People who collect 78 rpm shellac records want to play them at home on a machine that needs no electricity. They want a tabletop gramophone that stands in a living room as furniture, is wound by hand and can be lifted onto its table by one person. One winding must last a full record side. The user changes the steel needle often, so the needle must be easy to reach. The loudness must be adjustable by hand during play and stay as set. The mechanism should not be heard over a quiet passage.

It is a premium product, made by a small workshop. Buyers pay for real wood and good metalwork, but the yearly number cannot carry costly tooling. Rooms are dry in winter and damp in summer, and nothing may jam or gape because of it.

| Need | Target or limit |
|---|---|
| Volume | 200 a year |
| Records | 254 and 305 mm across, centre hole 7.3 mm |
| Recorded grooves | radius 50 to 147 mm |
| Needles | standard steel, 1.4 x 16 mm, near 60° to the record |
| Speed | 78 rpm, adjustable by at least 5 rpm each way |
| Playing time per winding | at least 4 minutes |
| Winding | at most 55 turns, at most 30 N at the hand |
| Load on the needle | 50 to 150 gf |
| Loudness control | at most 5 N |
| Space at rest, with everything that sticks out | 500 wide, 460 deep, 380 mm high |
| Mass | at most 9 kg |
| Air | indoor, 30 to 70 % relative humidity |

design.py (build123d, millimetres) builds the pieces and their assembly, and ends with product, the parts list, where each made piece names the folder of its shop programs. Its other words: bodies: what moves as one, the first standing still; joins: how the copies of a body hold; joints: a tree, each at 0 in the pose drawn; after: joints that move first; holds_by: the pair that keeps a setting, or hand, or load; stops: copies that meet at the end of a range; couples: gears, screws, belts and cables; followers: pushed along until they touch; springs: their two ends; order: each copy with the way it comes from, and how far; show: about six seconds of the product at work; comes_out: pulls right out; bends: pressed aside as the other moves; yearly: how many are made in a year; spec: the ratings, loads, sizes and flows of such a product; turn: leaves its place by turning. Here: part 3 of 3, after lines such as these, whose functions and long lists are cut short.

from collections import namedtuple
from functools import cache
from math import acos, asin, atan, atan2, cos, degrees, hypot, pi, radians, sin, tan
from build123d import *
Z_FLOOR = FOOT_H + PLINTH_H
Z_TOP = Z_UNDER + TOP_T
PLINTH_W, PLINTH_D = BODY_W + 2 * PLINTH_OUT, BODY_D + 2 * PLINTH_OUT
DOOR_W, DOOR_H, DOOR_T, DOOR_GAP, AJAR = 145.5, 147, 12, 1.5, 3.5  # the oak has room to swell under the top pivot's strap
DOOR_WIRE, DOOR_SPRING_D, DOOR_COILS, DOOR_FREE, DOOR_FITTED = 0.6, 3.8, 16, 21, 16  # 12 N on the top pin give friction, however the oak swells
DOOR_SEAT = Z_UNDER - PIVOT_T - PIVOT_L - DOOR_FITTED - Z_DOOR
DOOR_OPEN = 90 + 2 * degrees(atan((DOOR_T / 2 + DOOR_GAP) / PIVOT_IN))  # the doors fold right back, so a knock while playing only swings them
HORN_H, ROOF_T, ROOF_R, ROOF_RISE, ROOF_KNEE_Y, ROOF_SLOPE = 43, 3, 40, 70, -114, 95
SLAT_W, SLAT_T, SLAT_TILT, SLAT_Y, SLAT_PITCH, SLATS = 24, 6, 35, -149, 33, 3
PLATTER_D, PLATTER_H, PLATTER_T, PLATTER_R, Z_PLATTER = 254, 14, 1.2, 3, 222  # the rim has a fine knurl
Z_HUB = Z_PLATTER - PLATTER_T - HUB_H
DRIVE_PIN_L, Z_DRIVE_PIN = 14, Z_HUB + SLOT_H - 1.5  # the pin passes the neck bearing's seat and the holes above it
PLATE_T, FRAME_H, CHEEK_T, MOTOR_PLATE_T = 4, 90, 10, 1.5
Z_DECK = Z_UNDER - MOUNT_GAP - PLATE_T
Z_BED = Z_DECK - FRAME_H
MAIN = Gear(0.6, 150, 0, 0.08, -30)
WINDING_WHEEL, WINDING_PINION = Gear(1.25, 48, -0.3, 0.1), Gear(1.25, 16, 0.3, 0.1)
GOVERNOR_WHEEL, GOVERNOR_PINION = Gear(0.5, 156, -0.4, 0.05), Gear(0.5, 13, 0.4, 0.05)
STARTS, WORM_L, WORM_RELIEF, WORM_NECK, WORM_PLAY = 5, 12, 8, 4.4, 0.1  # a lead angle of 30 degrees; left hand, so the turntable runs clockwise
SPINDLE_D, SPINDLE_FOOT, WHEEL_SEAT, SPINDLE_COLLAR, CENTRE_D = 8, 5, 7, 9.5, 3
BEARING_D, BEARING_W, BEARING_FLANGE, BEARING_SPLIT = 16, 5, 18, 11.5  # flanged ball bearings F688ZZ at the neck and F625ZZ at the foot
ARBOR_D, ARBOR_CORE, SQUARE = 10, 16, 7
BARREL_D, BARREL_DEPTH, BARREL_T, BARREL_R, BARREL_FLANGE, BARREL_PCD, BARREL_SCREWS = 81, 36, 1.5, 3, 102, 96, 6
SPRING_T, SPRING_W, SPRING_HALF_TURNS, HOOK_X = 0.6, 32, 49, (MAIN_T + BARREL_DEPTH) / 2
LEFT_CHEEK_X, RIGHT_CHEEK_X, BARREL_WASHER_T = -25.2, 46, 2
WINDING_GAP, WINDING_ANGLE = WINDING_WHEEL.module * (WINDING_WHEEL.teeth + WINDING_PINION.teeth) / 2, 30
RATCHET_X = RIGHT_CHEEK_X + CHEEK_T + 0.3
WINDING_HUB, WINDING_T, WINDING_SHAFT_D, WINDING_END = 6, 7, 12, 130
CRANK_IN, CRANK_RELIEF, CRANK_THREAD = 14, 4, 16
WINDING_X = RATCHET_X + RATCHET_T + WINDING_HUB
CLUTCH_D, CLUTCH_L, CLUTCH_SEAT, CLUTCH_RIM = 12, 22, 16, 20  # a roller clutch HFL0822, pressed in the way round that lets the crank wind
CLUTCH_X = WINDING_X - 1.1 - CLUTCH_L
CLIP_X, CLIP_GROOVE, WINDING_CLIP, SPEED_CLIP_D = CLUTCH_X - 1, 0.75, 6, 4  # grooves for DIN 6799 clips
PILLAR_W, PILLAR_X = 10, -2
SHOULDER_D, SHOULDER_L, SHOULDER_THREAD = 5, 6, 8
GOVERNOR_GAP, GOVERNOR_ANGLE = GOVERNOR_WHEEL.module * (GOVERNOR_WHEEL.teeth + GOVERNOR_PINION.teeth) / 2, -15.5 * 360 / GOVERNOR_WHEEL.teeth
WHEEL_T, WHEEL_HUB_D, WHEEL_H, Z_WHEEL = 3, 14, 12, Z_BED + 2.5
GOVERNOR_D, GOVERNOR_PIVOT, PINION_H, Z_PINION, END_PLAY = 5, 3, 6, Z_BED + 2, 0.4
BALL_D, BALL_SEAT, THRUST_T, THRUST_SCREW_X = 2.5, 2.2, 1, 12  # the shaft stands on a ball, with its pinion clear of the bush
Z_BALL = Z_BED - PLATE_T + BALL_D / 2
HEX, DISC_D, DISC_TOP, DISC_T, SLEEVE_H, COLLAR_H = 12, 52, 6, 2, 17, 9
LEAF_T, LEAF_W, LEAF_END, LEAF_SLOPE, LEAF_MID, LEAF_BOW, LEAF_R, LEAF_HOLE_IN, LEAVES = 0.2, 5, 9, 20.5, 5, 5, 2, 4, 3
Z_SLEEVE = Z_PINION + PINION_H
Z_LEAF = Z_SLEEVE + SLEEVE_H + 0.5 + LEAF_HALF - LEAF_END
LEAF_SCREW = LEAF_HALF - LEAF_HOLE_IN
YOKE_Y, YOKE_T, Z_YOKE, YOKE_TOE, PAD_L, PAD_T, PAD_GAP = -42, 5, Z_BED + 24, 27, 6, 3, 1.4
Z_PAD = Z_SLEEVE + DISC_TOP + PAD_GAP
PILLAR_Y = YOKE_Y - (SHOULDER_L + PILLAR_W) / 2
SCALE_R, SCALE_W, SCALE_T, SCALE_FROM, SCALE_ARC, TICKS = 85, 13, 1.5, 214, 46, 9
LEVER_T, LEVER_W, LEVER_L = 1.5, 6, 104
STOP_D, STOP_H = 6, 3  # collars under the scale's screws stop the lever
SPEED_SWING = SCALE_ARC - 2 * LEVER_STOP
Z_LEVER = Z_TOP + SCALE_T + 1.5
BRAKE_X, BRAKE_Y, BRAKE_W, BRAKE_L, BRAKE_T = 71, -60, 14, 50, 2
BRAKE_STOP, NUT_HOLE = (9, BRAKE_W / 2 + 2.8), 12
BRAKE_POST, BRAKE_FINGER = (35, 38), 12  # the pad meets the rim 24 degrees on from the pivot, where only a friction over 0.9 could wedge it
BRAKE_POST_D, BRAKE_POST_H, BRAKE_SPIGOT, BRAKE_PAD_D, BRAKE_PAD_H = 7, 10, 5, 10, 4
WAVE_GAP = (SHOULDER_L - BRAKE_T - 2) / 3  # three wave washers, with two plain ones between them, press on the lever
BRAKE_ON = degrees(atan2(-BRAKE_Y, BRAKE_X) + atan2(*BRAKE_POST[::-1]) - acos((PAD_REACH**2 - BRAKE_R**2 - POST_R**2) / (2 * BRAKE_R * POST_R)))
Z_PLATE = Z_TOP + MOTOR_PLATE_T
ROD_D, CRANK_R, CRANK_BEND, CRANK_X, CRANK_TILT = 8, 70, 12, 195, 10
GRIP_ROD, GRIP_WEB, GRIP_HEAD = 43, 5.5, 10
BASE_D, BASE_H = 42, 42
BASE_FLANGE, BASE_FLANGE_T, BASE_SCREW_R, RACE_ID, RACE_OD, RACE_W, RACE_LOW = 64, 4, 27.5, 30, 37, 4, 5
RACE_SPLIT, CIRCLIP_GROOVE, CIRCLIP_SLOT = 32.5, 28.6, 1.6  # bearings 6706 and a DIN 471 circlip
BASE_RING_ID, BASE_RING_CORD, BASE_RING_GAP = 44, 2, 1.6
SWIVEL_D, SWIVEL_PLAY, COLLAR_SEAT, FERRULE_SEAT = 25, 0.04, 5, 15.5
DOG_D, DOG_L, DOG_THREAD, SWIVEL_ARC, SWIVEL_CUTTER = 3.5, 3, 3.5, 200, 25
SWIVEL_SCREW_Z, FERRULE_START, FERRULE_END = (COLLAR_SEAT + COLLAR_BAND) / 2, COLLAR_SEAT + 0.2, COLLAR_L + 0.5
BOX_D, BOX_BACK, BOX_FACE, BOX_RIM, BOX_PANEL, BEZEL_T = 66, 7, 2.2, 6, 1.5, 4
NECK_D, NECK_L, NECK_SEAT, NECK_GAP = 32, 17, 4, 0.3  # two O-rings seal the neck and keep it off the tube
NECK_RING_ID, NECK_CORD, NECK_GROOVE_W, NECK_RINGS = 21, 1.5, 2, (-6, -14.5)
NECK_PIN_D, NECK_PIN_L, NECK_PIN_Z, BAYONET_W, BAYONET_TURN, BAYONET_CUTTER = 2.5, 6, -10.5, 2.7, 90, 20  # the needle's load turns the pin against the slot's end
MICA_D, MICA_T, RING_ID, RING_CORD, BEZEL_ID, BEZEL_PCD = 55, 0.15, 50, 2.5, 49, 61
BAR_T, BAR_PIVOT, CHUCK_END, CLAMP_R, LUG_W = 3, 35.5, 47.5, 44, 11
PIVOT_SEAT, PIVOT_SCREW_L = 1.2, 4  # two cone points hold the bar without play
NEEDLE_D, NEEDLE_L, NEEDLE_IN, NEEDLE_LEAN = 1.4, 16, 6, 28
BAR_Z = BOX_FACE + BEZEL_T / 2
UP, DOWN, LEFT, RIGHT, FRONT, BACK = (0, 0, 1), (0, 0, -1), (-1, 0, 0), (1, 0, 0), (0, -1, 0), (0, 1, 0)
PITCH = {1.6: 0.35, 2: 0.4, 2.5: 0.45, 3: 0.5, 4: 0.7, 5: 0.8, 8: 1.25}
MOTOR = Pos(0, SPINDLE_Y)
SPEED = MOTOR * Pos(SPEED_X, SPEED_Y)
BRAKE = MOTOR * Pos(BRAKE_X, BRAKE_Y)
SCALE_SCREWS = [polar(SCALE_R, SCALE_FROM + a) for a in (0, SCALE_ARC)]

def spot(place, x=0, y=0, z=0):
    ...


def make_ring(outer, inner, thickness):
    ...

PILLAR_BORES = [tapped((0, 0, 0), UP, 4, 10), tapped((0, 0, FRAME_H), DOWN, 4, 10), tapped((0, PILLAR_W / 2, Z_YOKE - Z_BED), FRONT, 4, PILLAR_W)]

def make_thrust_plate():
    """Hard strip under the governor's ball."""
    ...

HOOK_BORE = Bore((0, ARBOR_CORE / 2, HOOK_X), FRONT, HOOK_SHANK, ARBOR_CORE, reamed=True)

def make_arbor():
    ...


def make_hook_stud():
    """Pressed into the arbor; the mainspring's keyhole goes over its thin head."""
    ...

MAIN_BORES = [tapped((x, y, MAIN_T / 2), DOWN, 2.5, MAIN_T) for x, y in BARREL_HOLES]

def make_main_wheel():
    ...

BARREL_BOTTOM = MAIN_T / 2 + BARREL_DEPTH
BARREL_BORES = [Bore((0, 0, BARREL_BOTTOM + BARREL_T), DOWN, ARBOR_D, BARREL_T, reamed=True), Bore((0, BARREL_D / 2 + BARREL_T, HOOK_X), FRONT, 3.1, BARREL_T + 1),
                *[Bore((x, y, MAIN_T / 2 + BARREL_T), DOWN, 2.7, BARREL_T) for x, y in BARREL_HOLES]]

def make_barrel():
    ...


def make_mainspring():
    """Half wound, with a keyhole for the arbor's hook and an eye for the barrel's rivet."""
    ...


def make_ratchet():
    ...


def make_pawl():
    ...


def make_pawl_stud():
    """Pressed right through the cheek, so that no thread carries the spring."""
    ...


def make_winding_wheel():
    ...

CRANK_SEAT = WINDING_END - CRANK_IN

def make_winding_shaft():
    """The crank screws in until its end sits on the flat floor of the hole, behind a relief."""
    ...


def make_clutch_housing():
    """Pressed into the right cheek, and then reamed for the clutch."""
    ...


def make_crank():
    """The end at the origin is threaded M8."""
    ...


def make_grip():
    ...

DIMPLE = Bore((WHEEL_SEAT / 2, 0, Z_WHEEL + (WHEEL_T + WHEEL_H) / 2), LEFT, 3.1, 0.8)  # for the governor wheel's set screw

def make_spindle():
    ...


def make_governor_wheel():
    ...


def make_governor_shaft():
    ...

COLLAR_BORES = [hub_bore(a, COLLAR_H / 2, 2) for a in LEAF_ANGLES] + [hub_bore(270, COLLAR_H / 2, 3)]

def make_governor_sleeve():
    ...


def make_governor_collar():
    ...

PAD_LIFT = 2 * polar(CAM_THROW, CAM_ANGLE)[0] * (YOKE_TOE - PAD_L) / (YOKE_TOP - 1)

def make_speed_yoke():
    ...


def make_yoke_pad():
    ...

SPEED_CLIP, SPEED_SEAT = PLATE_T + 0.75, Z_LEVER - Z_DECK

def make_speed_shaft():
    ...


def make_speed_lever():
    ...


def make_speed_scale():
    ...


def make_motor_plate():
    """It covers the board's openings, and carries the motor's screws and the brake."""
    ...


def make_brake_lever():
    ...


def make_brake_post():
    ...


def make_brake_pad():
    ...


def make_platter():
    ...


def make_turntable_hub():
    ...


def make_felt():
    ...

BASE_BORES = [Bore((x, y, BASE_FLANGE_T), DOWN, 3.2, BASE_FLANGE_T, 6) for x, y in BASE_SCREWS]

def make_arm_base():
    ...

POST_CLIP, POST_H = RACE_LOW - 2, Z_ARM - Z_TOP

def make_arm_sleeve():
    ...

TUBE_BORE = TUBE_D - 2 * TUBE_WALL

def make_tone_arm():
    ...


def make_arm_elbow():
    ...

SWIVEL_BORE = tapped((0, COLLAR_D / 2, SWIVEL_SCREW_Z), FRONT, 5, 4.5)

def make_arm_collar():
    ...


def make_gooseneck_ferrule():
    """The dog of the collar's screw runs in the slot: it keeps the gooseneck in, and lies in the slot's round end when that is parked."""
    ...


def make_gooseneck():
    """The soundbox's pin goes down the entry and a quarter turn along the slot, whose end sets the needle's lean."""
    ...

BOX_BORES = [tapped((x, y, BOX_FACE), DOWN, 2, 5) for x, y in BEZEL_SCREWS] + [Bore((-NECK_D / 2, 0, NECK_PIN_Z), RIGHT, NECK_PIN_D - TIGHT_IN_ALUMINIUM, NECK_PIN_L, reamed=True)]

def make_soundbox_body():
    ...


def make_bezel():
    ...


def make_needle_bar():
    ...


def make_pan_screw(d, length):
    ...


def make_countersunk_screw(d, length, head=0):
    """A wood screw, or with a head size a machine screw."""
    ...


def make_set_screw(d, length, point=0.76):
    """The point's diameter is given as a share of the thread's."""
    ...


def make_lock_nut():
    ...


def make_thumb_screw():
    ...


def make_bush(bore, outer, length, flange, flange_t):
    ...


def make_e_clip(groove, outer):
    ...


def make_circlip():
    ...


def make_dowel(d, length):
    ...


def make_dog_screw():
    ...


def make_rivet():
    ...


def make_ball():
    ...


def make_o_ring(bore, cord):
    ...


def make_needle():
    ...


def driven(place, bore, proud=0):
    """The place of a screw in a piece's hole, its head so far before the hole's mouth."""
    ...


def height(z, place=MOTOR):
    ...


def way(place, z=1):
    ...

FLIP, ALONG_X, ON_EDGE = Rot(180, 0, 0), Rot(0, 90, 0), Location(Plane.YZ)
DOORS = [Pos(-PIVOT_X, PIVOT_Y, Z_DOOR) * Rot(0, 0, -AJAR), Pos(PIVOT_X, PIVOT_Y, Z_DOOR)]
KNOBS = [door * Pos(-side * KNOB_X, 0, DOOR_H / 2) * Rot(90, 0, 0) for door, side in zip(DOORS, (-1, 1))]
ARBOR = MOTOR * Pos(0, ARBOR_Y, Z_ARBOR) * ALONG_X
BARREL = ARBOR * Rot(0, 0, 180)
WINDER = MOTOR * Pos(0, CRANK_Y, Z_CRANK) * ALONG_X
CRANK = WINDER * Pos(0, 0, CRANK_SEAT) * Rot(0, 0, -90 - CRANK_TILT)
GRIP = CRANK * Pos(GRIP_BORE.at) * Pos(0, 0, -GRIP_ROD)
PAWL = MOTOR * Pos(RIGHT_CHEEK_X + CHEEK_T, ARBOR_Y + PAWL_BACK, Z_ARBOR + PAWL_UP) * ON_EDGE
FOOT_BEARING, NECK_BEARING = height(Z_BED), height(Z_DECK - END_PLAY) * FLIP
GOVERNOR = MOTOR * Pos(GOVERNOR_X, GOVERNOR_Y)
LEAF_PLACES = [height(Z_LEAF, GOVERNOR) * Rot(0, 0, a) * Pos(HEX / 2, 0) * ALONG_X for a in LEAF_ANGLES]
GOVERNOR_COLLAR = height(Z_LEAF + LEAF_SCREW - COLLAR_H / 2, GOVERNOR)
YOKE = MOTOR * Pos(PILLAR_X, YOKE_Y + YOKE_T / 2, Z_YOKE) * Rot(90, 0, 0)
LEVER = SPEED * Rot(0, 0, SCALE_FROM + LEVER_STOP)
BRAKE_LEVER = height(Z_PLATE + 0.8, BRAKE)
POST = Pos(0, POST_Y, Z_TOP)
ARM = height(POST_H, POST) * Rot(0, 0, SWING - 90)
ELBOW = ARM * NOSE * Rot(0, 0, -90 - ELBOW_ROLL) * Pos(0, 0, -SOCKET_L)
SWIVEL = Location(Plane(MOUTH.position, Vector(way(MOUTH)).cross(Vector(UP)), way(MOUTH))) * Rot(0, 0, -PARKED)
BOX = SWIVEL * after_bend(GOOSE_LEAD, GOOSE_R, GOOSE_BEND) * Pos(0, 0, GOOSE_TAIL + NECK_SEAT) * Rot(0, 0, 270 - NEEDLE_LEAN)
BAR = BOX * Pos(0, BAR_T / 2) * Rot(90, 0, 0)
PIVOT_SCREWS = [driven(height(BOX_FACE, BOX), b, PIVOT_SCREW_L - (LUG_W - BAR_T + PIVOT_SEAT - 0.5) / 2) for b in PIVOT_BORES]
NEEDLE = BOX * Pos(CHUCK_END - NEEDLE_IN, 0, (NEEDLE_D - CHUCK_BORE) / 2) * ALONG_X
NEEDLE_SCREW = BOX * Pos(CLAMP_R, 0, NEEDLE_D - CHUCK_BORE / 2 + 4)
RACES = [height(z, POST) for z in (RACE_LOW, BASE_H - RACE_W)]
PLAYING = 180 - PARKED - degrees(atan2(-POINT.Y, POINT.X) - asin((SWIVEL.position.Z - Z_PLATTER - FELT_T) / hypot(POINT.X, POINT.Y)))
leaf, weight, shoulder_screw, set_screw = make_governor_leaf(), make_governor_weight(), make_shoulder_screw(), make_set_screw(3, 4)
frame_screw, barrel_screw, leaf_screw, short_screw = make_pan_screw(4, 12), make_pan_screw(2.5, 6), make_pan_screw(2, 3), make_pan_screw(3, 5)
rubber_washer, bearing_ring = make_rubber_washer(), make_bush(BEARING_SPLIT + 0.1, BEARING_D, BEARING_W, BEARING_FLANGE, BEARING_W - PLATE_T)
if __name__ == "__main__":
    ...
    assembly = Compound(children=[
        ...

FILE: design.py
        height(Z_BED - PLATE_T - THRUST_T, GOVERNOR) * make_thrust_plate(),  # Thrust plate-1
        *[GOVERNOR * Pos(s * THRUST_SCREW_X, 0, Z_BED - PLATE_T - THRUST_T) * FLIP * short_screw for s in (-1, 1)],  # Thrust screw

        *[ARBOR * end * make_bush(10, 16, 10, 22, 3) for end in (Pos(0, 0, LEFT_CHEEK_X + CHEEK_T), Pos(0, 0, RIGHT_CHEEK_X) * FLIP)],  # Arbor bush
        height(RIGHT_CHEEK_X + CHEEK_T, WINDER) * make_clutch_housing(),  # Clutch housing-1
        height(CLUTCH_X, WINDER) * make_ring(CLUTCH_D, ROD_D, CLUTCH_L),  # Winding clutch-1
        NECK_BEARING * bearing_ring,  # Neck outer ring-1
        height(-PLATE_T, NECK_BEARING) * make_ring(BEARING_SPLIT, SPINDLE_D, BEARING_W),  # Neck inner ring-1
        FOOT_BEARING * bearing_ring,  # Foot outer ring-1
        height(-PLATE_T, FOOT_BEARING) * make_ring(BEARING_SPLIT, SPINDLE_FOOT, BEARING_W),  # Foot inner ring-1
        *[GOVERNOR * end * make_bush(3, 6, 4, 9, 1.5) for end in (Pos(0, 0, Z_BED), Pos(0, 0, Z_DECK) * FLIP)],  # Governor bush
        ARBOR * make_arbor(),  # Arbor-1
        ARBOR * make_mainspring(),  # Mainspring-1
        driven(ARBOR, HOOK_BORE) * make_hook_stud(),  # Hook stud-1
        BARREL * make_barrel(),  # Barrel-1
        driven(BARREL, BARREL_BORES[1]) * make_rivet(),  # Barrel rivet-1
        BARREL * make_main_wheel(),  # Main wheel-1
        height(BARREL_BOTTOM + BARREL_T + 0.2, ARBOR) * make_ring(20, 10.5, BARREL_WASHER_T),  # Barrel washer-1
        *[driven(BARREL, b, BARREL_T) * barrel_screw for b in MAIN_BORES],  # Barrel screw
        height(RATCHET_X, ARBOR) * make_ratchet(),  # Ratchet-1
        height(WINDING_X, ARBOR) * make_winding_wheel(),  # Winding wheel-1
        height(WINDING_X + WINDING_T, ARBOR) * make_ring(12, 4.3, 1),  # Arbor washer-1
        height(WINDING_X + WINDING_T + 1, ARBOR) * make_pan_screw(4, 10),  # Arbor screw-1
        height(0.5, PAWL) * make_pawl(),  # Pawl-1
        PAWL * make_pawl_stud(),  # Pawl stud-1
        WINDER * Rot(0, 0, 90 - WINDING_ANGLE + 180 / WINDING_PINION.teeth) * make_winding_shaft(),  # Winding shaft-1

        height(CLIP_X, WINDER) * Rot(0, 0, 90) * make_e_clip(WINDING_CLIP, 12),  # Winding clip-1
        CRANK * make_crank(),  # Crank-1
        GRIP * make_grip(),  # Grip-1
        height(GRIP_ROD, GRIP) * shoulder_screw,  # Shoulder screw-1
        height(Z_BALL, GOVERNOR) * make_ball(),  # Thrust ball-1
        MOTOR * make_spindle(),  # Spindle-1
        height(Z_WHEEL) * make_governor_wheel(),  # Governor wheel-1
        driven(MOTOR, DIMPLE, 3) * set_screw,  # Set screw-1

        height(Z_PINION, GOVERNOR) * Rot(0, 0, GOVERNOR_ANGLE + 180) * make_governor_shaft(),  # Governor shaft-1
        height(Z_SLEEVE, GOVERNOR) * make_governor_sleeve(),  # Governor sleeve-1
        GOVERNOR_COLLAR * make_governor_collar(),  # Governor collar-1
        driven(GOVERNOR_COLLAR, COLLAR_BORES[-1], 4 - (HEX - GOVERNOR_D) / 2) * set_screw,  # Set screw-2
        *[place * leaf for place in LEAF_PLACES],  # Governor leaf
        *[height(LEAF_BOW + LEAF_T, place) * weight for place in LEAF_PLACES],  # Governor weight
        *[height(LEAF_BOW, place) * FLIP * make_pan_screw(2, 5) for place in LEAF_PLACES],  # Weight screw
        *[place * Pos(s * LEAF_SCREW, 0, LEAF_T) * leaf_screw for s in (1, -1) for place in LEAF_PLACES],  # Leaf screw
        YOKE * make_speed_yoke(),  # Speed yoke-1
        MOTOR * Pos(PILLAR_X + YOKE_TOE - PAD_L / 2, YOKE_Y, Z_PAD) * make_yoke_pad(),  # Yoke pad-1
        driven(MOTOR * Pos(PILLAR_X, PILLAR_Y, Z_BED), PILLAR_BORES[-1]) * shoulder_screw,  # Shoulder screw-2
        height(Z_DECK, LEVER) * make_speed_shaft(),  # Speed shaft-1
        height(Z_DECK + PLATE_T, SPEED) * make_ring(12, 6.4, 0.5),  # Speed spring washer-1
        height(Z_DECK + SPEED_CLIP + 0.05, SPEED) * make_e_clip(SPEED_CLIP_D, 9),  # Speed clip-1
        height(Z_LEVER, LEVER) * make_speed_lever(),  # Speed lever-1
        height(Z_LEVER + LEVER_T, LEVER) * make_ring(8, 2.7, 0.8),  # Lever washer-1
        height(Z_LEVER + LEVER_T + 0.8, LEVER) * barrel_screw,  # Lever screw-1
        height(Z_TOP, SPEED) * make_speed_scale(),  # Speed scale-1
        *[SPEED * Pos(x, y, Z_TOP + SCALE_T) * make_ring(STOP_D, 3.2, STOP_H) for x, y in SCALE_SCREWS],  # Stop collar
        *[SPEED * Pos(x, y, Z_TOP + SCALE_T + STOP_H) * make_pan_screw(2.9, 13) for x, y in SCALE_SCREWS],  # Scale screw
        height(Z_TOP) * make_motor_plate(),  # Motor plate-1
        BRAKE * Pos(*BRAKE_STOP, Z_PLATE) * make_pan_screw(2.9, 9.5),  # Brake stop screw-1
        BRAKE_LEVER * make_brake_lever(),  # Brake lever-1
        height(Z_PLATE, BRAKE) * make_ring(9, 4.3, 0.8),  # Seat washer-1
        *[height(BRAKE_T + k * (WAVE_GAP + 1), BRAKE_LEVER) * make_ring(10, 5.3, 0.5) for k in range(3)],  # Brake spring washer
        *[height(BRAKE_T + k * (WAVE_GAP + 1) - 1, BRAKE_LEVER) * make_ring(10, 5.3, 1) for k in (1, 2)],  # Brake washer
        BRAKE_LEVER * shoulder_screw,  # Shoulder screw-3
        height(Z_TOP, BRAKE) * FLIP * make_lock_nut(),  # Brake nut-1
        BRAKE_LEVER * Pos(*BRAKE_POST, BRAKE_T) * make_brake_post(),  # Brake post-1
        BRAKE_LEVER * Pos(*BRAKE_POST, BRAKE_T + BRAKE_POST_H) * make_brake_pad(),  # Brake pad-1
        MOTOR * Pos(-DRIVE_PIN_L / 2, 0, Z_DRIVE_PIN) * ALONG_X * make_dowel(3, DRIVE_PIN_L),  # Drive pin-1
        height(Z_HUB) * make_turntable_hub(),  # Turntable hub-1
        height(Z_PLATTER) * make_platter(),  # Platter-1
        height(Z_PLATTER) * make_felt(),  # Felt-1
        POST * make_arm_base(),  # Arm base-1
        *[driven(POST, b) * make_countersunk_screw(3, 16) for b in BASE_BORES],  # Base screw
        height(BASE_RING_GAP / 2, POST) * make_o_ring(BASE_RING_ID, BASE_RING_CORD),  # Base ring-1
        *[place * make_ring(RACE_OD, RACE_SPLIT + 0.1, RACE_W) for place in RACES],  # Outer race
        *[place * make_ring(RACE_SPLIT, RACE_ID, RACE_W) for place in RACES],  # Inner race
        POST * make_arm_sleeve(),  # Arm sleeve-1
        height(POST_CLIP, POST) * make_circlip(),  # Arm circlip-1
        ARM * make_tone_arm(),  # Tone arm-1
        ELBOW * make_arm_elbow(),  # Arm elbow-1
        SWIVEL * make_arm_collar(),  # Arm collar-1
        driven(SWIVEL, SWIVEL_BORE) * make_dog_screw(),  # Swivel screw-1
        SWIVEL * make_gooseneck_ferrule(),  # Gooseneck ferrule-1
        height(FERRULE_SEAT, SWIVEL) * make_gooseneck(),  # Gooseneck-1
        BOX * make_soundbox_body(),  # Soundbox body-1
        driven(BOX, BOX_BORES[-1], -NECK_PIN_L - 0.3) * make_dowel(NECK_PIN_D, NECK_PIN_L),  # Neck pin-1
        *[height(z, BOX) * make_o_ring(NECK_RING_ID, NECK_CORD) for z in NECK_RINGS],  # Neck ring
        *[height(s * (BOX_FACE + MICA_T / 2) / 2, BOX) * make_o_ring(RING_ID, RING_CORD) for s in (-1, 1)],  # Mica gasket
        height(-MICA_T / 2, BOX) * make_ring(MICA_D, 1.7, MICA_T),  # Diaphragm-1
        height(-MICA_T / 2, BOX) * FLIP * make_pan_screw(1.6, 3),  # Diaphragm screw-1
        height(BOX_FACE, BOX) * make_bezel(),  # Bezel-1
        *[driven(BOX, b, BEZEL_T) * make_pan_screw(2, 8) for b in BOX_BORES[:-1]],  # Bezel screw
        BAR * make_needle_bar(),  # Needle bar-1
        *[place * make_set_screw(2, PIVOT_SCREW_L, 0.25) for place in PIVOT_SCREWS],  # Pivot screw
        NEEDLE * make_needle(),  # Needle-1
        NEEDLE_SCREW * make_thumb_screw(),  # Needle screw-1
    ])

# ---------------------------------------------------------------- Product
OAK, DARK_OAK, STEEL, FREE, BRASS, ALUMINIUM = "#b06a1c oak", "#653619 oak", "mild steel S235", "free-cutting steel 11SMnPb30", "brass C360", "aluminium 6061-T6"
DARK_NICKEL, DULL_NICKEL = "dark grey nickel", "#9a9ca0 nickel"
MADE = {
    ("oak", DARK_OAK): ["End rail", "Side rail"],
    ("oak", OAK): ["Head rail", "Slat", "Left door", "Right door", "Horn cheek"],
    ("plywood", OAK): ["Left wall", "Right wall", "Back wall", "Throat board"],
    ("plywood", DARK_OAK): ["Floor", "Horn roof"],
    ("plywood", "#4c2a1a oak"): ["Top board"],
    ("oak", "#4c2a1a oak"): ["End lipping", "Side lipping"],
    ("beech", "rosewood"): ["Grip"],
    ("aluminium A356", "black paint"): ["Horn elbow"],
    (BRASS, "brass"): ["Pivot pin", "Pivot socket", "Escutcheon", "Main wheel", "Governor wheel", "Governor sleeve", "Governor collar", "Governor weight"],
    (BRASS, "#8a7d58 brass"): ["Knob"],
    ("brass C260", "#8a7d58 brass"): ["Pivot plate", "Pivot strap"],
    (BRASS, "nickel"): ["Arm sleeve"],
    (BRASS, DARK_NICKEL): ["Arm collar", "Gooseneck ferrule"],
    ("brass C260", DARK_NICKEL): ["Arm elbow", "Gooseneck"],
    ("brass CC754S", DARK_NICKEL): ["Tone arm"],
    (STEEL, "zinc steel"): ["Speed yoke"],
    (STEEL, "nickel"): ["Needle bar"],
    (STEEL, DULL_NICKEL): ["Brake post"],
    ("structural steel S355", "nickel"): ["Crank"],
    ("structural steel S355", DULL_NICKEL): ["Brake lever"],
    ("steel DC01", DULL_NICKEL): ["Speed lever", "Speed scale"],
    ("steel DC01", "blackened steel"): ["Barrel"],
    ("steel C45", "steel"): ["Ratchet", "Pawl", "Winding wheel", "Governor shaft", "Clutch housing"],
    ("alloy steel 42CrMo4", "steel"): ["Arbor", "Spindle", "Winding shaft", "Hook stud", "Pawl stud"],
    (FREE, "nickel"): ["Speed shaft"],
    ("spring steel", "blackened steel"): ["Thrust plate", "Governor leaf"],
    ("spring steel", "steel"): ["Door spring"],
    (ALUMINIUM, "aluminium"): ["Motor cheek", "Top plate", "Bottom plate", "Pillar", "Turntable hub", "Soundbox body", "Bezel"],
    ("aluminium 5052-H32", "aluminium"): ["Platter"],
    ("aluminium 5052-H32", "dark grey paint"): ["Motor plate"],
    (ALUMINIUM, "black paint"): ["Arm base"],
    ("felt", "#3f7a55 felt"): ["Felt", "Elbow gasket"],
    ("leather", "brown leather"): ["Yoke pad", "Brake pad"],
}
STANDARD = {
    "Foot": "FOOT 20x4", "Wall screw": "WOOD 3.5x40", "Rail screw": "WOOD 3.5x20", "Top screw": "WOOD 3.5x35", "Elbow screw": "WOOD 3.5x16", "Base screw": "WOOD 3x16", "Plate screw": "WOOD 2.5x10", "Strap screw": "WOOD 2.5x16",
    "Escutcheon screw": "TAPPING 2.9x13", "Scale screw": "TAPPING 2.9x13", "Brake stop screw": "TAPPING 2.9x9.5", "Brake nut": "ISO10511 M4", "Motor screw": "ISO7045 M4x30", "Frame screw": "ISO7045 M4x12",
    "Arbor screw": "ISO7045 M4x10", "Knob screw": "ISO10642 M3x16", "Thrust screw": "ISO7045 M3x5", "Barrel screw": "ISO7045 M2.5x6", "Lever screw": "ISO7045 M2.5x6", "Weight screw": "ISO7045 M2x5",
    "Leaf screw": "ISO7045 M2x3", "Bezel screw": "ISO7045 M2x8", "Diaphragm screw": "ISO7045 M1.6x3", "Set screw": "ISO4026 M3x4", "Brake spring washer": "DIN137 M5",
    "Speed spring washer": "DIN137 M6", "Brake washer": "ISO7089 M5", "Winding clip": "DIN6799 6", "Speed clip": "DIN6799 4", "Barrel rivet": "RIVET 3x2.2", "Thrust ball": "BALL 2.5",
    "Seat washer": "ISO7089 M4", "Barrel washer": "ISO7089 M10", "Base ring": "ORING 44x2", "Mica gasket": "ORING 50x2.5", "Neck ring": "ORING 21x1.5",
    "Frame dowel": "ISO2338 3x10", "Drive pin": "ISO2338 3x14", "Neck pin": "ISO2338 2.5x6",
}
BRONZE = "sintered bronze SINT-A50, oil-soaked"
UNITS = {
    "Arbor bush": ("flanged sintered bush 10 x 16 x 10, flange 22 x 3", BRONZE, "bronze", 11), "Winding clutch": ("drawn cup roller clutch with bearings HFL0822, 8 x 12 x 22", "bearing steel", "steel", 7),
    "Neck outer ring": ("shielded flanged ball bearing F688ZZ, 8 x 16 x 5", "bearing steel", "steel", 2.6), "Neck inner ring": ("shielded flanged ball bearing F688ZZ, 8 x 16 x 5", "bearing steel", "steel", 1.6),
    "Foot outer ring": ("shielded flanged ball bearing F625ZZ, 5 x 16 x 5", "bearing steel", "steel", 3), "Foot inner ring": ("shielded flanged ball bearing F625ZZ, 5 x 16 x 5", "bearing steel", "steel", 2.4),
    "Governor bush": ("flanged sintered bush 3 x 6 x 4, flange 9 x 1.5", BRONZE, "bronze", 1), "Rubber washer": ("stepped rubber washer 8 x 18 x 5, spigot 12 x 5, 50 Shore A", "rubber", "black rubber", 1.6),
    "Mount sleeve": ("aluminium round spacer M4 x 25, plain, outside 8", "aluminium", "aluminium", 2.4), "Stop collar": ("aluminium round spacer M3 x 3, plain, outside 6", "aluminium", "aluminium", 0.2),
    "Mount washer": ("penny washer 4.3 x 18 x 1", "steel", "zinc steel", 1.9), "Escutcheon washer": ("large washer ISO 7093 M3", "steel", "zinc steel", 0.35),
    "Arbor washer": ("large washer ISO 7093 M4", "steel", "zinc steel", 0.8), "Lever washer": ("large washer DIN 9021 M2.5", "steel", "zinc steel", 0.3),
    "Swivel screw": ("slotted dog point screw with small head DIN 922 M5 x 3.5, dog 3.5 x 3", "steel 5.8", "blackened steel", 1.3), "Shoulder screw": ("shoulder screw 5 x 6, M4, 12.9", "alloy steel 12.9", "blackened steel", 3.4),
    "Pivot screw": ("cone point set screw ISO 4027 M2 x 4", "hardened steel", "blackened steel", 0.06),
    "Needle screw": ("gramophone needle screw M2 x 4, knurled", "brass", "nickel", 1), "Arm circlip": ("shaft circlip DIN 471 30 x 1.5, groove 28.6 x 1.6", "spring steel", "blackened steel", 3),
    "Outer race": ("sealed ball bearing 6706, 30 x 37 x 4", "bearing steel", "steel", 4.5), "Inner race": ("sealed ball bearing 6706, 30 x 37 x 4", "bearing steel", "steel", 4),
    "Mainspring": ("gramophone mainspring 32 x 0.6 x 4000, spiral, 3.6 N m", "spring steel", "blackened steel", 600),
    "Diaphragm": ("mica diaphragm 55 x 0.15", "mica", "clear", 1), "Needle": ("gramophone needle 1.4 x 16", "hardened steel", "steel", 0.15),
}
pieces = {name: {"folder": name.lower().replace(" ", "_"), "material": material, "finish": finish} for (material, finish), names in MADE.items() for name in names}
pieces |= {name: {"bought": size} for name, size in STANDARD.items()}
pieces |= {name: dict(zip(("bought", "material", "finish", "grams"), unit)) for name, unit in UNITS.items()}
pieces["Shoulder screw"]["threads"] = [{"male": True, "d": 4, "pitch": PITCH[4], "from": [0, 0, -2], "to": [0, 0, -SHOULDER_THREAD]}]
pieces["Pivot screw"]["threads"] = [{"male": True, "d": 2, "pitch": PITCH[2], "from": [0, 0, 0], "to": [0, 0, 0.75 - PIVOT_SCREW_L]}]
pieces["Swivel screw"]["threads"] = [{"male": True, "d": 5, "pitch": PITCH[5], "from": [0, 0, 0], "to": [0, 0, -DOG_THREAD]}]
pieces["Needle screw"]["threads"] = [{"male": True, "d": 2, "pitch": PITCH[2], "from": [0, 0, 0], "to": [0, 0, -4]}]
pieces["Crank"]["threads"] = [{"male": True, "d": ROD_D, "pitch": PITCH[ROD_D], "from": [0, 0, 0], "to": [0, 0, CRANK_THREAD]}]
pieces["Winding shaft"]["threads"] = [{"male": False, "d": ROD_D, "pitch": PITCH[ROD_D], "from": [0, 0, WINDING_END], "to": [0, 0, CRANK_SEAT + CRANK_RELIEF]}]
for name in ("Mainspring", "Governor leaf", "Diaphragm", "Arm circlip"):
    pieces[name]["flexible"] = True


def copies(names):
    """"Slat-1 to 3, Floor" stands for Slat-1, Slat-2, Slat-3 and Floor-1."""
    out = []
    for item in names.split(", "):
        name, _, numbers = item.partition("-")
        numbers = [int(n) for n in (numbers or "1").split(" to ")]
        out += [item] if name[0] == "@" else [f"{name}-{n}" for n in range(numbers[0], numbers[-1] + 1)]
    return out


def joined(how, *pairs):
    return [[a, b, how] for first, others in pairs for a in copies(first) for b in copies(others)]


def hinge(name, on, place, axis, span=None, **words):
    return {"name": name, "type": "hinge", "on": on, "moves": name, "at": spot(place), "axis": axis, **({"range": span} if span else {}), **words}


def put(names, direction=None, travel=40, **words):
    return {"put": copies(names), **({"from": direction, "travel": travel} if direction else {}), **words}


def group(name, *steps):
    return {"group": name, "steps": list(steps)}


def stop(joint, at, pair):
    return {"joint": joint, "at": at, "between": copies(pair)}


BOX_FRONT, BOX_REAR = way(BOX), way(BOX, -1)
product = {
    "name": "Tabletop wind-up gramophone",
    "yearly": 200,
    "pieces": pieces,
    "bodies": {name: copies(names) for name, names in {
        "cabinet": "Floor",
        "left door": "Left door, Pivot socket-1 to 2, Door spring-1, Knob-1, Knob screw-1",
        "right door": "Right door, Pivot socket-3 to 4, Door spring-2, Knob-2, Knob screw-2",
        "crank": "Crank, Winding shaft, Winding clip, Shoulder screw-1",
        "grip": "Grip",
        "arbor": "Arbor, Hook stud, Ratchet, Winding wheel, Arbor washer, Arbor screw",
        "pawl": "Pawl",
        "barrel": "Barrel, Main wheel, Barrel rivet, Barrel screw-1 to 6, Mainspring",
        "turntable": "Spindle, Neck inner ring, Foot inner ring, Governor wheel, Set screw-1, Drive pin, Turntable hub, Platter, Felt",
        "governor": "Governor shaft, Thrust ball, Governor collar, Set screw-2, Governor leaf-1 to 3, Governor weight-1 to 3, Weight screw-1 to 3, Leaf screw-4 to 6",
        "friction disc": "Governor sleeve, Leaf screw-1 to 3",
        "yoke": "Speed yoke, Yoke pad",
        "speed": "Speed shaft, Speed spring washer, Speed clip, Speed lever, Lever washer, Lever screw",
        "brake": "Brake lever, Brake post, Brake pad",
        "arm": "Arm sleeve, Inner race-1 to 2, Arm circlip, Tone arm, Arm elbow, Arm collar, Swivel screw",
        "gooseneck": "Gooseneck, Gooseneck ferrule",
        "soundbox": "Soundbox body, Neck pin, Neck ring-1 to 2, Mica gasket-1 to 2, Diaphragm, Bezel, Bezel screw-1 to 4, Pivot screw-1 to 2",
        "needle bar": "Needle bar, Diaphragm screw",
        "needle screw": "Needle screw",
        "needle": "Needle",
    }.items()},

    # The motor's screws, the pivot screws and the shoulder screws have thread-locking compound, the mica's screw is sealed with wax, and grease seals the swivel; none is listed
    "joins": [
        *joined("glue", ("Floor", "End rail-1 to 2, Side rail-1 to 2, Horn cheek-1 to 2, Throat board"), ("End rail-1 to 2", "Side rail-1 to 2"), ("End rail-1", "Foot-1 to 2"), ("End rail-2", "Foot-3 to 4"),
                ("Left wall, Right wall", "Back wall, Head rail, Slat-1 to 3, Throat board"), ("Horn roof", "Horn cheek-1 to 2"), ("Horn elbow", "Elbow gasket"), ("Top board", "End lipping-1 to 2, Side lipping-1 to 2"),
                ("Left door", "Pivot socket-1 to 2"), ("Right door", "Pivot socket-3 to 4"), ("Speed yoke", "Yoke pad"), ("Brake post", "Brake pad"), ("Platter", "Felt")),
        *joined("glue", ("Arm base", "Outer race-1 to 2"), ("Arm sleeve", "Inner race-1 to 2")),  # retaining compound, since a press fit would pinch the thin rings
        *joined("press", ("Motor cheek-1", "Arbor bush-1"), ("Motor cheek-2", "Arbor bush-2, Clutch housing"), ("Clutch housing", "Winding clutch"), ("Top plate", "Governor bush-2"), ("Bottom plate", "Governor bush-1"),
                ("Motor cheek-1", "Frame dowel-1, Frame dowel-3 to 4"), ("Motor cheek-2", "Frame dowel-2, Frame dowel-5 to 6, Pawl stud"), ("Arbor", "Hook stud"), ("Soundbox body", "Neck pin"),
                ("Spindle", "Drive pin, Neck inner ring, Foot inner ring")),
        *joined("solder", ("Pivot plate-1", "Pivot pin-1"), ("Pivot strap-1", "Pivot pin-2"), ("Pivot plate-2", "Pivot pin-3"), ("Pivot strap-2", "Pivot pin-4")),
        *joined("solder", ("Tone arm", "Arm sleeve, Arm elbow"), ("Arm elbow", "Arm collar"), ("Gooseneck", "Gooseneck ferrule")),  # soft solder, in seats that the plating leaves bare; a jig holds the swivel level
        *joined("glue", ("Turntable hub", "Platter")),  # epoxy over the whole flange
        *joined("weld", ("Brake lever", "Brake post")),  # a plug weld from below, dressed flush
        *joined("snap", ("Arm circlip", "Arm sleeve")),
        *joined("rests", ("Turntable hub", "Drive pin")),
    ],

    "joints": [
        hinge("left door", "cabinet", DOORS[0], DOWN, [-AJAR, DOOR_OPEN - AJAR], holds_by=copies("Door spring-1, Pivot pin-2")),
        hinge("right door", "cabinet", DOORS[1], UP, [0, DOOR_OPEN], holds_by=copies("Door spring-2, Pivot pin-4")),
        hinge("crank", "cabinet", height(RIGHT_CHEEK_X + CHEEK_T / 2, WINDER), LEFT, holds_by=copies("Winding clutch, Winding shaft")),
        hinge("grip", "crank", height(GRIP_ROD / 2, GRIP), RIGHT),
        hinge("arbor", "cabinet", ARBOR, RIGHT, holds_by=copies("Pawl, Ratchet")),
        hinge("pawl", "cabinet", PAWL, RIGHT, [-12, 1]),
        hinge("barrel", "cabinet", ARBOR, RIGHT),
        hinge("turntable", "cabinet", height(Z_DECK), DOWN),
        hinge("governor", "cabinet", height(Z_LEAF, GOVERNOR), UP),
        {"name": "friction disc", "type": "slide", "on": "governor", "moves": "friction disc", "at": spot(GOVERNOR, z=Z_SLEEVE), "axis": UP, "range": [0, PAD_GAP + PAD_LIFT], "after": {"speed": SPEED_SWING}},
        hinge("speed", "cabinet", height(Z_DECK, SPEED), UP, [0, SPEED_SWING], holds_by=copies("Speed spring washer, Top plate")),
        hinge("yoke", "cabinet", YOKE, FRONT, [-1, 4]),
        hinge("brake", "cabinet", BRAKE_LEVER, DOWN, [0, BRAKE_ON], holds_by=copies("Brake spring washer-1, Brake lever")),
        hinge("arm", "cabinet", height(BASE_H / 2, POST), UP),
        hinge("gooseneck", "arm", height(SWIVEL_SCREW_Z, SWIVEL), way(SWIVEL, -1), [0, PLAYING]),
        {"name": "soundbox", "type": "turn-slide", "on": "gooseneck", "moves": "soundbox", "at": spot(BOX, z=NECK_PIN_Z), "axis": BOX_FRONT, "range": {"turn": [0, BAYONET_TURN], "slide": [0, NECK_L - NECK_SEAT]},
         "after": {"gooseneck": 90, "soundbox.turn": BAYONET_TURN}, "comes_out": True, "holds_by": copies("Neck ring-2, Gooseneck")},
        hinge("needle bar", "soundbox", BOX * Pos(BAR_PIVOT, 0, BAR_Z), way(BAR), [-0.2, 0.2], holds_by="load"),
        {"name": "needle screw", "type": "screw", "on": "needle bar", "moves": "needle screw", "at": spot(NEEDLE_SCREW), "axis": BOX_FRONT, "pitch": PITCH[2], "range": [0, 8 * 360], "comes_out": True},
        {"name": "needle", "type": "slide", "on": "needle bar", "moves": "needle", "at": spot(NEEDLE), "axis": way(NEEDLE), "range": [0, NEEDLE_IN], "comes_out": True,
         "after": {"needle screw": 360}, "holds_by": copies("Needle screw, Needle")},
    ],
    "stops": [
        stop("left door", -AJAR, "Left door, Head rail"), stop("left door", DOOR_OPEN - AJAR, "Left door, Left wall"),
        stop("right door", 0, "Right door, Head rail"), stop("right door", DOOR_OPEN, "Right door, Right wall"),
        stop("friction disc", 0, "Governor sleeve, Governor shaft"), stop("friction disc", PAD_GAP + PAD_LIFT, "Governor sleeve, Yoke pad"),
        stop("speed", 0, "Speed lever, Stop collar-1"), stop("speed", SPEED_SWING, "Speed lever, Stop collar-2"),
        stop("brake", 0, "Brake lever, Brake stop screw"), stop("brake", BRAKE_ON, "Brake pad, Platter"),
        stop("gooseneck", 0, "Gooseneck ferrule, Swivel screw"), stop("gooseneck", PLAYING, "Needle, Felt"),  # in use a record lies between
        stop("soundbox.turn", 0, "Neck pin, Gooseneck"), stop("needle screw", 0, "Needle screw, Needle"), stop("needle", 0, "Needle, Needle bar"),
    ],
    "couples": [
        {"follows": "arbor", "drive": "crank", "ratio": WINDING_PINION.teeth / WINDING_WHEEL.teeth, "between": copies("Winding wheel, Winding shaft")},
        {"follows": "turntable", "drive": "barrel", "ratio": MAIN.teeth / STARTS, "between": copies("Spindle, Main wheel")},
        {"follows": "governor", "drive": "turntable", "ratio": GOVERNOR_WHEEL.teeth / GOVERNOR_PINION.teeth, "between": copies("Governor shaft, Governor wheel")},
    ],
    "followers": [{"joint": "pawl", "between": copies("Pawl, Ratchet"), "toward": 1}, {"joint": "yoke", "between": copies("Speed yoke, Speed shaft"), "toward": 1}],
    "bends": [copies("Diaphragm, Needle bar")],
    "springs": [
        {"copy": "Mainspring-1", "from": ["arbor", spot(ARBOR, 0, ARBOR_CORE / 2, HOOK_X)], "to": ["barrel", spot(BARREL, 0, BARREL_D / 2, HOOK_X)]},
        *[{"copy": f"Governor leaf-{k}", "from": ["governor", spot(place, -LEAF_SCREW)], "to": ["friction disc", spot(place, LEAF_SCREW)]} for k, place in enumerate(LEAF_PLACES, 1)],
        *[{"copy": f"Door spring-{k}", "from": [door, spot(DOORS[k - 1], z=DOOR_SEAT)], "to": ["cabinet", spot(DOORS[k - 1], z=DOOR_SEAT + DOOR_FITTED)]} for k, door in enumerate(("left door", "right door"), 1)],
    ],
    "order": [
        put("Floor"), put("End rail-1", FRONT), put("End rail-2", BACK), put("Side rail-1", LEFT), put("Side rail-2", RIGHT), put("Foot-1 to 4", DOWN), put("Horn cheek-1 to 2", UP, 60),
        group("carcass", put("Left wall"),
              group("throat", put("Throat board"), put("Horn elbow", BACK), put("Elbow screw-1 to 2", BACK), put("Elbow gasket", UP)),
              put("@throat", RIGHT, 300), put("Horn roof", RIGHT, 300), put("Back wall, Head rail, Slat-1 to 3", RIGHT, 300), put("Right wall", RIGHT)),
        put("@carcass", UP, 180), put("Wall screw-1 to 6, Rail screw-1 to 2", DOWN, 60),
        *[step for k, door in enumerate(("Left door", "Right door"), 1) for step in (
            group(door.lower(), put(door), put(f"Door spring-{k}", UP), put(f"Pivot socket-{2 * k - 1}", DOWN), put(f"Pivot socket-{2 * k}", UP), put(f"Knob-{k}", way(KNOBS[k - 1])), put(f"Knob screw-{k}", way(KNOBS[k - 1], -1))),
            group(f"lower pivot {k}", put(f"Pivot plate-{k}"), put(f"Pivot pin-{2 * k - 1}", UP)), put(f"@lower pivot {k}", UP, 170), put(f"Plate screw-{2 * k - 1} to {2 * k}", UP, 170),
            put("@" + door.lower(), UP, 170),
            group(f"upper pivot {k}", put(f"Pivot strap-{k}"), put(f"Pivot pin-{2 * k}", DOWN)), put(f"@upper pivot {k}", UP), put(f"Strap screw-{2 * k - 1} to {2 * k}", UP))],
        group("deck", put("Top board"), put("End lipping-1", FRONT), put("End lipping-2", BACK), put("Side lipping-1", LEFT), put("Side lipping-2", RIGHT),
              group("motor", put("Bottom plate"), put("Governor bush-1", UP), put("Thrust plate", DOWN), put("Thrust screw-1 to 2", DOWN), put("Thrust ball", UP),
                    group("spindle", put("Spindle"), put("Governor wheel", DOWN), put("Set screw-1", RIGHT), put("Foot outer ring, Foot inner ring", DOWN), put("Neck outer ring, Neck inner ring", UP, 70), put("Drive pin", RIGHT)),
                    put("@spindle", UP),
                    group("governor", put("Governor shaft"), put("Governor sleeve", UP, 100), put("Governor collar", UP), put("Set screw-2", FRONT),
                          *[step for k, place in enumerate(LEAF_PLACES, 1) for step in (
                              group(f"fly {k}", put(f"Governor leaf-{k}"), put(f"Governor weight-{k}", way(place)), put(f"Weight screw-{k}", way(place, -1))),
                              put(f"@fly {k}", way(place)), put(f"Leaf screw-{k}, Leaf screw-{k + LEAVES}", way(place)))]),
                    put("@governor", UP, 160),
                    # The spring's outer end is riveted to the barrel before the spring is wound in and hooked
                    group("power", put("Arbor"), put("Hook stud", BACK), put("Mainspring", in_place="wound"), put("Barrel", RIGHT, 80), put("Barrel rivet", FRONT), put("Main wheel", LEFT), put("Barrel screw-1 to 6", RIGHT, 70), put("Barrel washer", RIGHT),
                          group("left cheek", put("Motor cheek-1"), put("Arbor bush-1", RIGHT)), put("@left cheek", LEFT),
                          group("right cheek", put("Motor cheek-2"), put("Arbor bush-2", LEFT), put("Clutch housing", RIGHT), put("Winding clutch", RIGHT), put("Winding shaft", RIGHT), put("Winding clip", FRONT)), put("@right cheek", RIGHT),
                          put("Ratchet", RIGHT, 100), put("Pawl", RIGHT, 100), put("Pawl stud", RIGHT, 100), put("Winding wheel", RIGHT, 100), put("Arbor washer", RIGHT, 100), put("Arbor screw", RIGHT, 100)),
                    put("@power", BACK, 100),
                    group("yoke", put("Pillar"), put("Speed yoke", BACK), put("Yoke pad", DOWN), put("Shoulder screw-2", BACK)), put("@yoke", FRONT), put("Frame dowel-1 to 2", DOWN), put("Frame screw-1 to 5", DOWN),
                    group("top plate", put("Top plate"), put("Governor bush-2, Speed shaft", DOWN), put("Speed spring washer", UP), put("Speed clip", LEFT)),
                    put("@top plate", UP, 80), put("Frame dowel-3 to 6", UP), put("Frame screw-6 to 10", UP)),
              group("motor plate", put("Motor plate"), put("Seat washer", UP), group("brake", put("Brake lever"), put("Brake post", UP), put("Brake pad", UP)), put("@brake", UP),
                    *[put(name, UP) for name in ("Brake spring washer-1", "Brake washer-1", "Brake spring washer-2", "Brake washer-2", "Brake spring washer-3", "Shoulder screw-3")], put("Brake nut", DOWN)),
              put("@motor plate", UP), put("Brake stop screw", UP), put("Rubber washer-1 to 3", DOWN), put("Rubber washer-4 to 6", UP), put("Mount sleeve-1 to 3", UP),
              put("@motor", DOWN, 70), put("Mount washer-1 to 3", UP), put("Motor screw-1 to 3", UP),
              put("Speed scale", UP), put("Stop collar-1 to 2", UP), put("Scale screw-1 to 2", UP), put("Speed lever", UP), put("Lever washer", UP), put("Lever screw", UP)),
        put("@deck", UP, 130), put("Top screw-1 to 4", UP, 60), put("Escutcheon", RIGHT, 50), put("Escutcheon washer-1 to 2", RIGHT, 50), put("Escutcheon screw-1 to 2", RIGHT, 50),
        group("crank", put("Crank"), put("Grip", RIGHT, 60), put("Shoulder screw-1", RIGHT)), put("@crank", RIGHT, 70),
        group("turntable", put("Turntable hub"), put("Platter", UP), put("Felt", UP)), put("@turntable", UP),
        group("post", put("Arm base"), put("Outer race-1, Inner race-1", DOWN), put("Outer race-2, Inner race-2", UP),
              group("arm", put("Tone arm"), put("Arm sleeve", DOWN), put("Arm elbow", way(ELBOW)), put("Arm collar", way(SWIVEL))), put("@arm", UP, 60), put("Arm circlip", DOWN), put("Base ring", DOWN)),
        put("@post", UP, 50), put("Base screw-1 to 3", UP, 130),
        group("head", put("Gooseneck"), put("Gooseneck ferrule", way(SWIVEL, -1)),
              group("soundbox", put("Soundbox body"), put("Neck pin", way(NEEDLE, -1)), put("Neck ring-1", BOX_REAR), put("Neck ring-2", BOX_REAR), put("Mica gasket-1", BOX_FRONT),
                    group("stylus", put("Bezel"), put("Needle bar", BOX_FRONT), *[put(f"Pivot screw-{k}", way(place)) for k, place in enumerate(PIVOT_SCREWS, 1)],
                          put("Mica gasket-2", BOX_REAR), put("Diaphragm", BOX_REAR), put("Diaphragm screw", BOX_REAR)),
                    put("@stylus", BOX_FRONT), put("Bezel screw-1 to 4", BOX_FRONT), put("Needle", way(NEEDLE)), put("Needle screw", BOX_FRONT)),
              put("@soundbox", BOX_FRONT, turn={"at": spot(BOX), "axis": BOX_FRONT, "angle": BAYONET_TURN})),
        put("@head", way(SWIVEL), 60), put("Swivel screw", way(driven(SWIVEL, SWIVEL_BORE)), 20),
    ],
    "show": [
        {"move": {"brake": BRAKE_ON, "left door": 75, "right door": 78}, "seconds": 0.8},
        {"move": {"crank": 1080}, "seconds": 1.4},
        {"move": {"brake": 0, "arm": 54}, "seconds": 0.6},
        {"move": {"gooseneck": PLAYING, "barrel": 18, "friction disc": PAD_GAP}, "seconds": 1.2, "steady": True},
        {"move": {"barrel": 57, "arm": 38}, "seconds": 2.5, "steady": True},
    ],
    "spec": {"size": [None, PLINTH_D, None], "grams": 9000, "loads": [{"joint": "crank", "newtons": 30}, {"joint": "barrel", "newton_metres": 3.6}],
             "flows": [{"of": "air", "bar": 0, "in": spot(BOX, z=-BOX_BACK), "out": (0, SLAT_Y + SLAT_W, Z_FLOOR + HORN_H / 2), "bore": TUBE_BORE - 1}]},
}
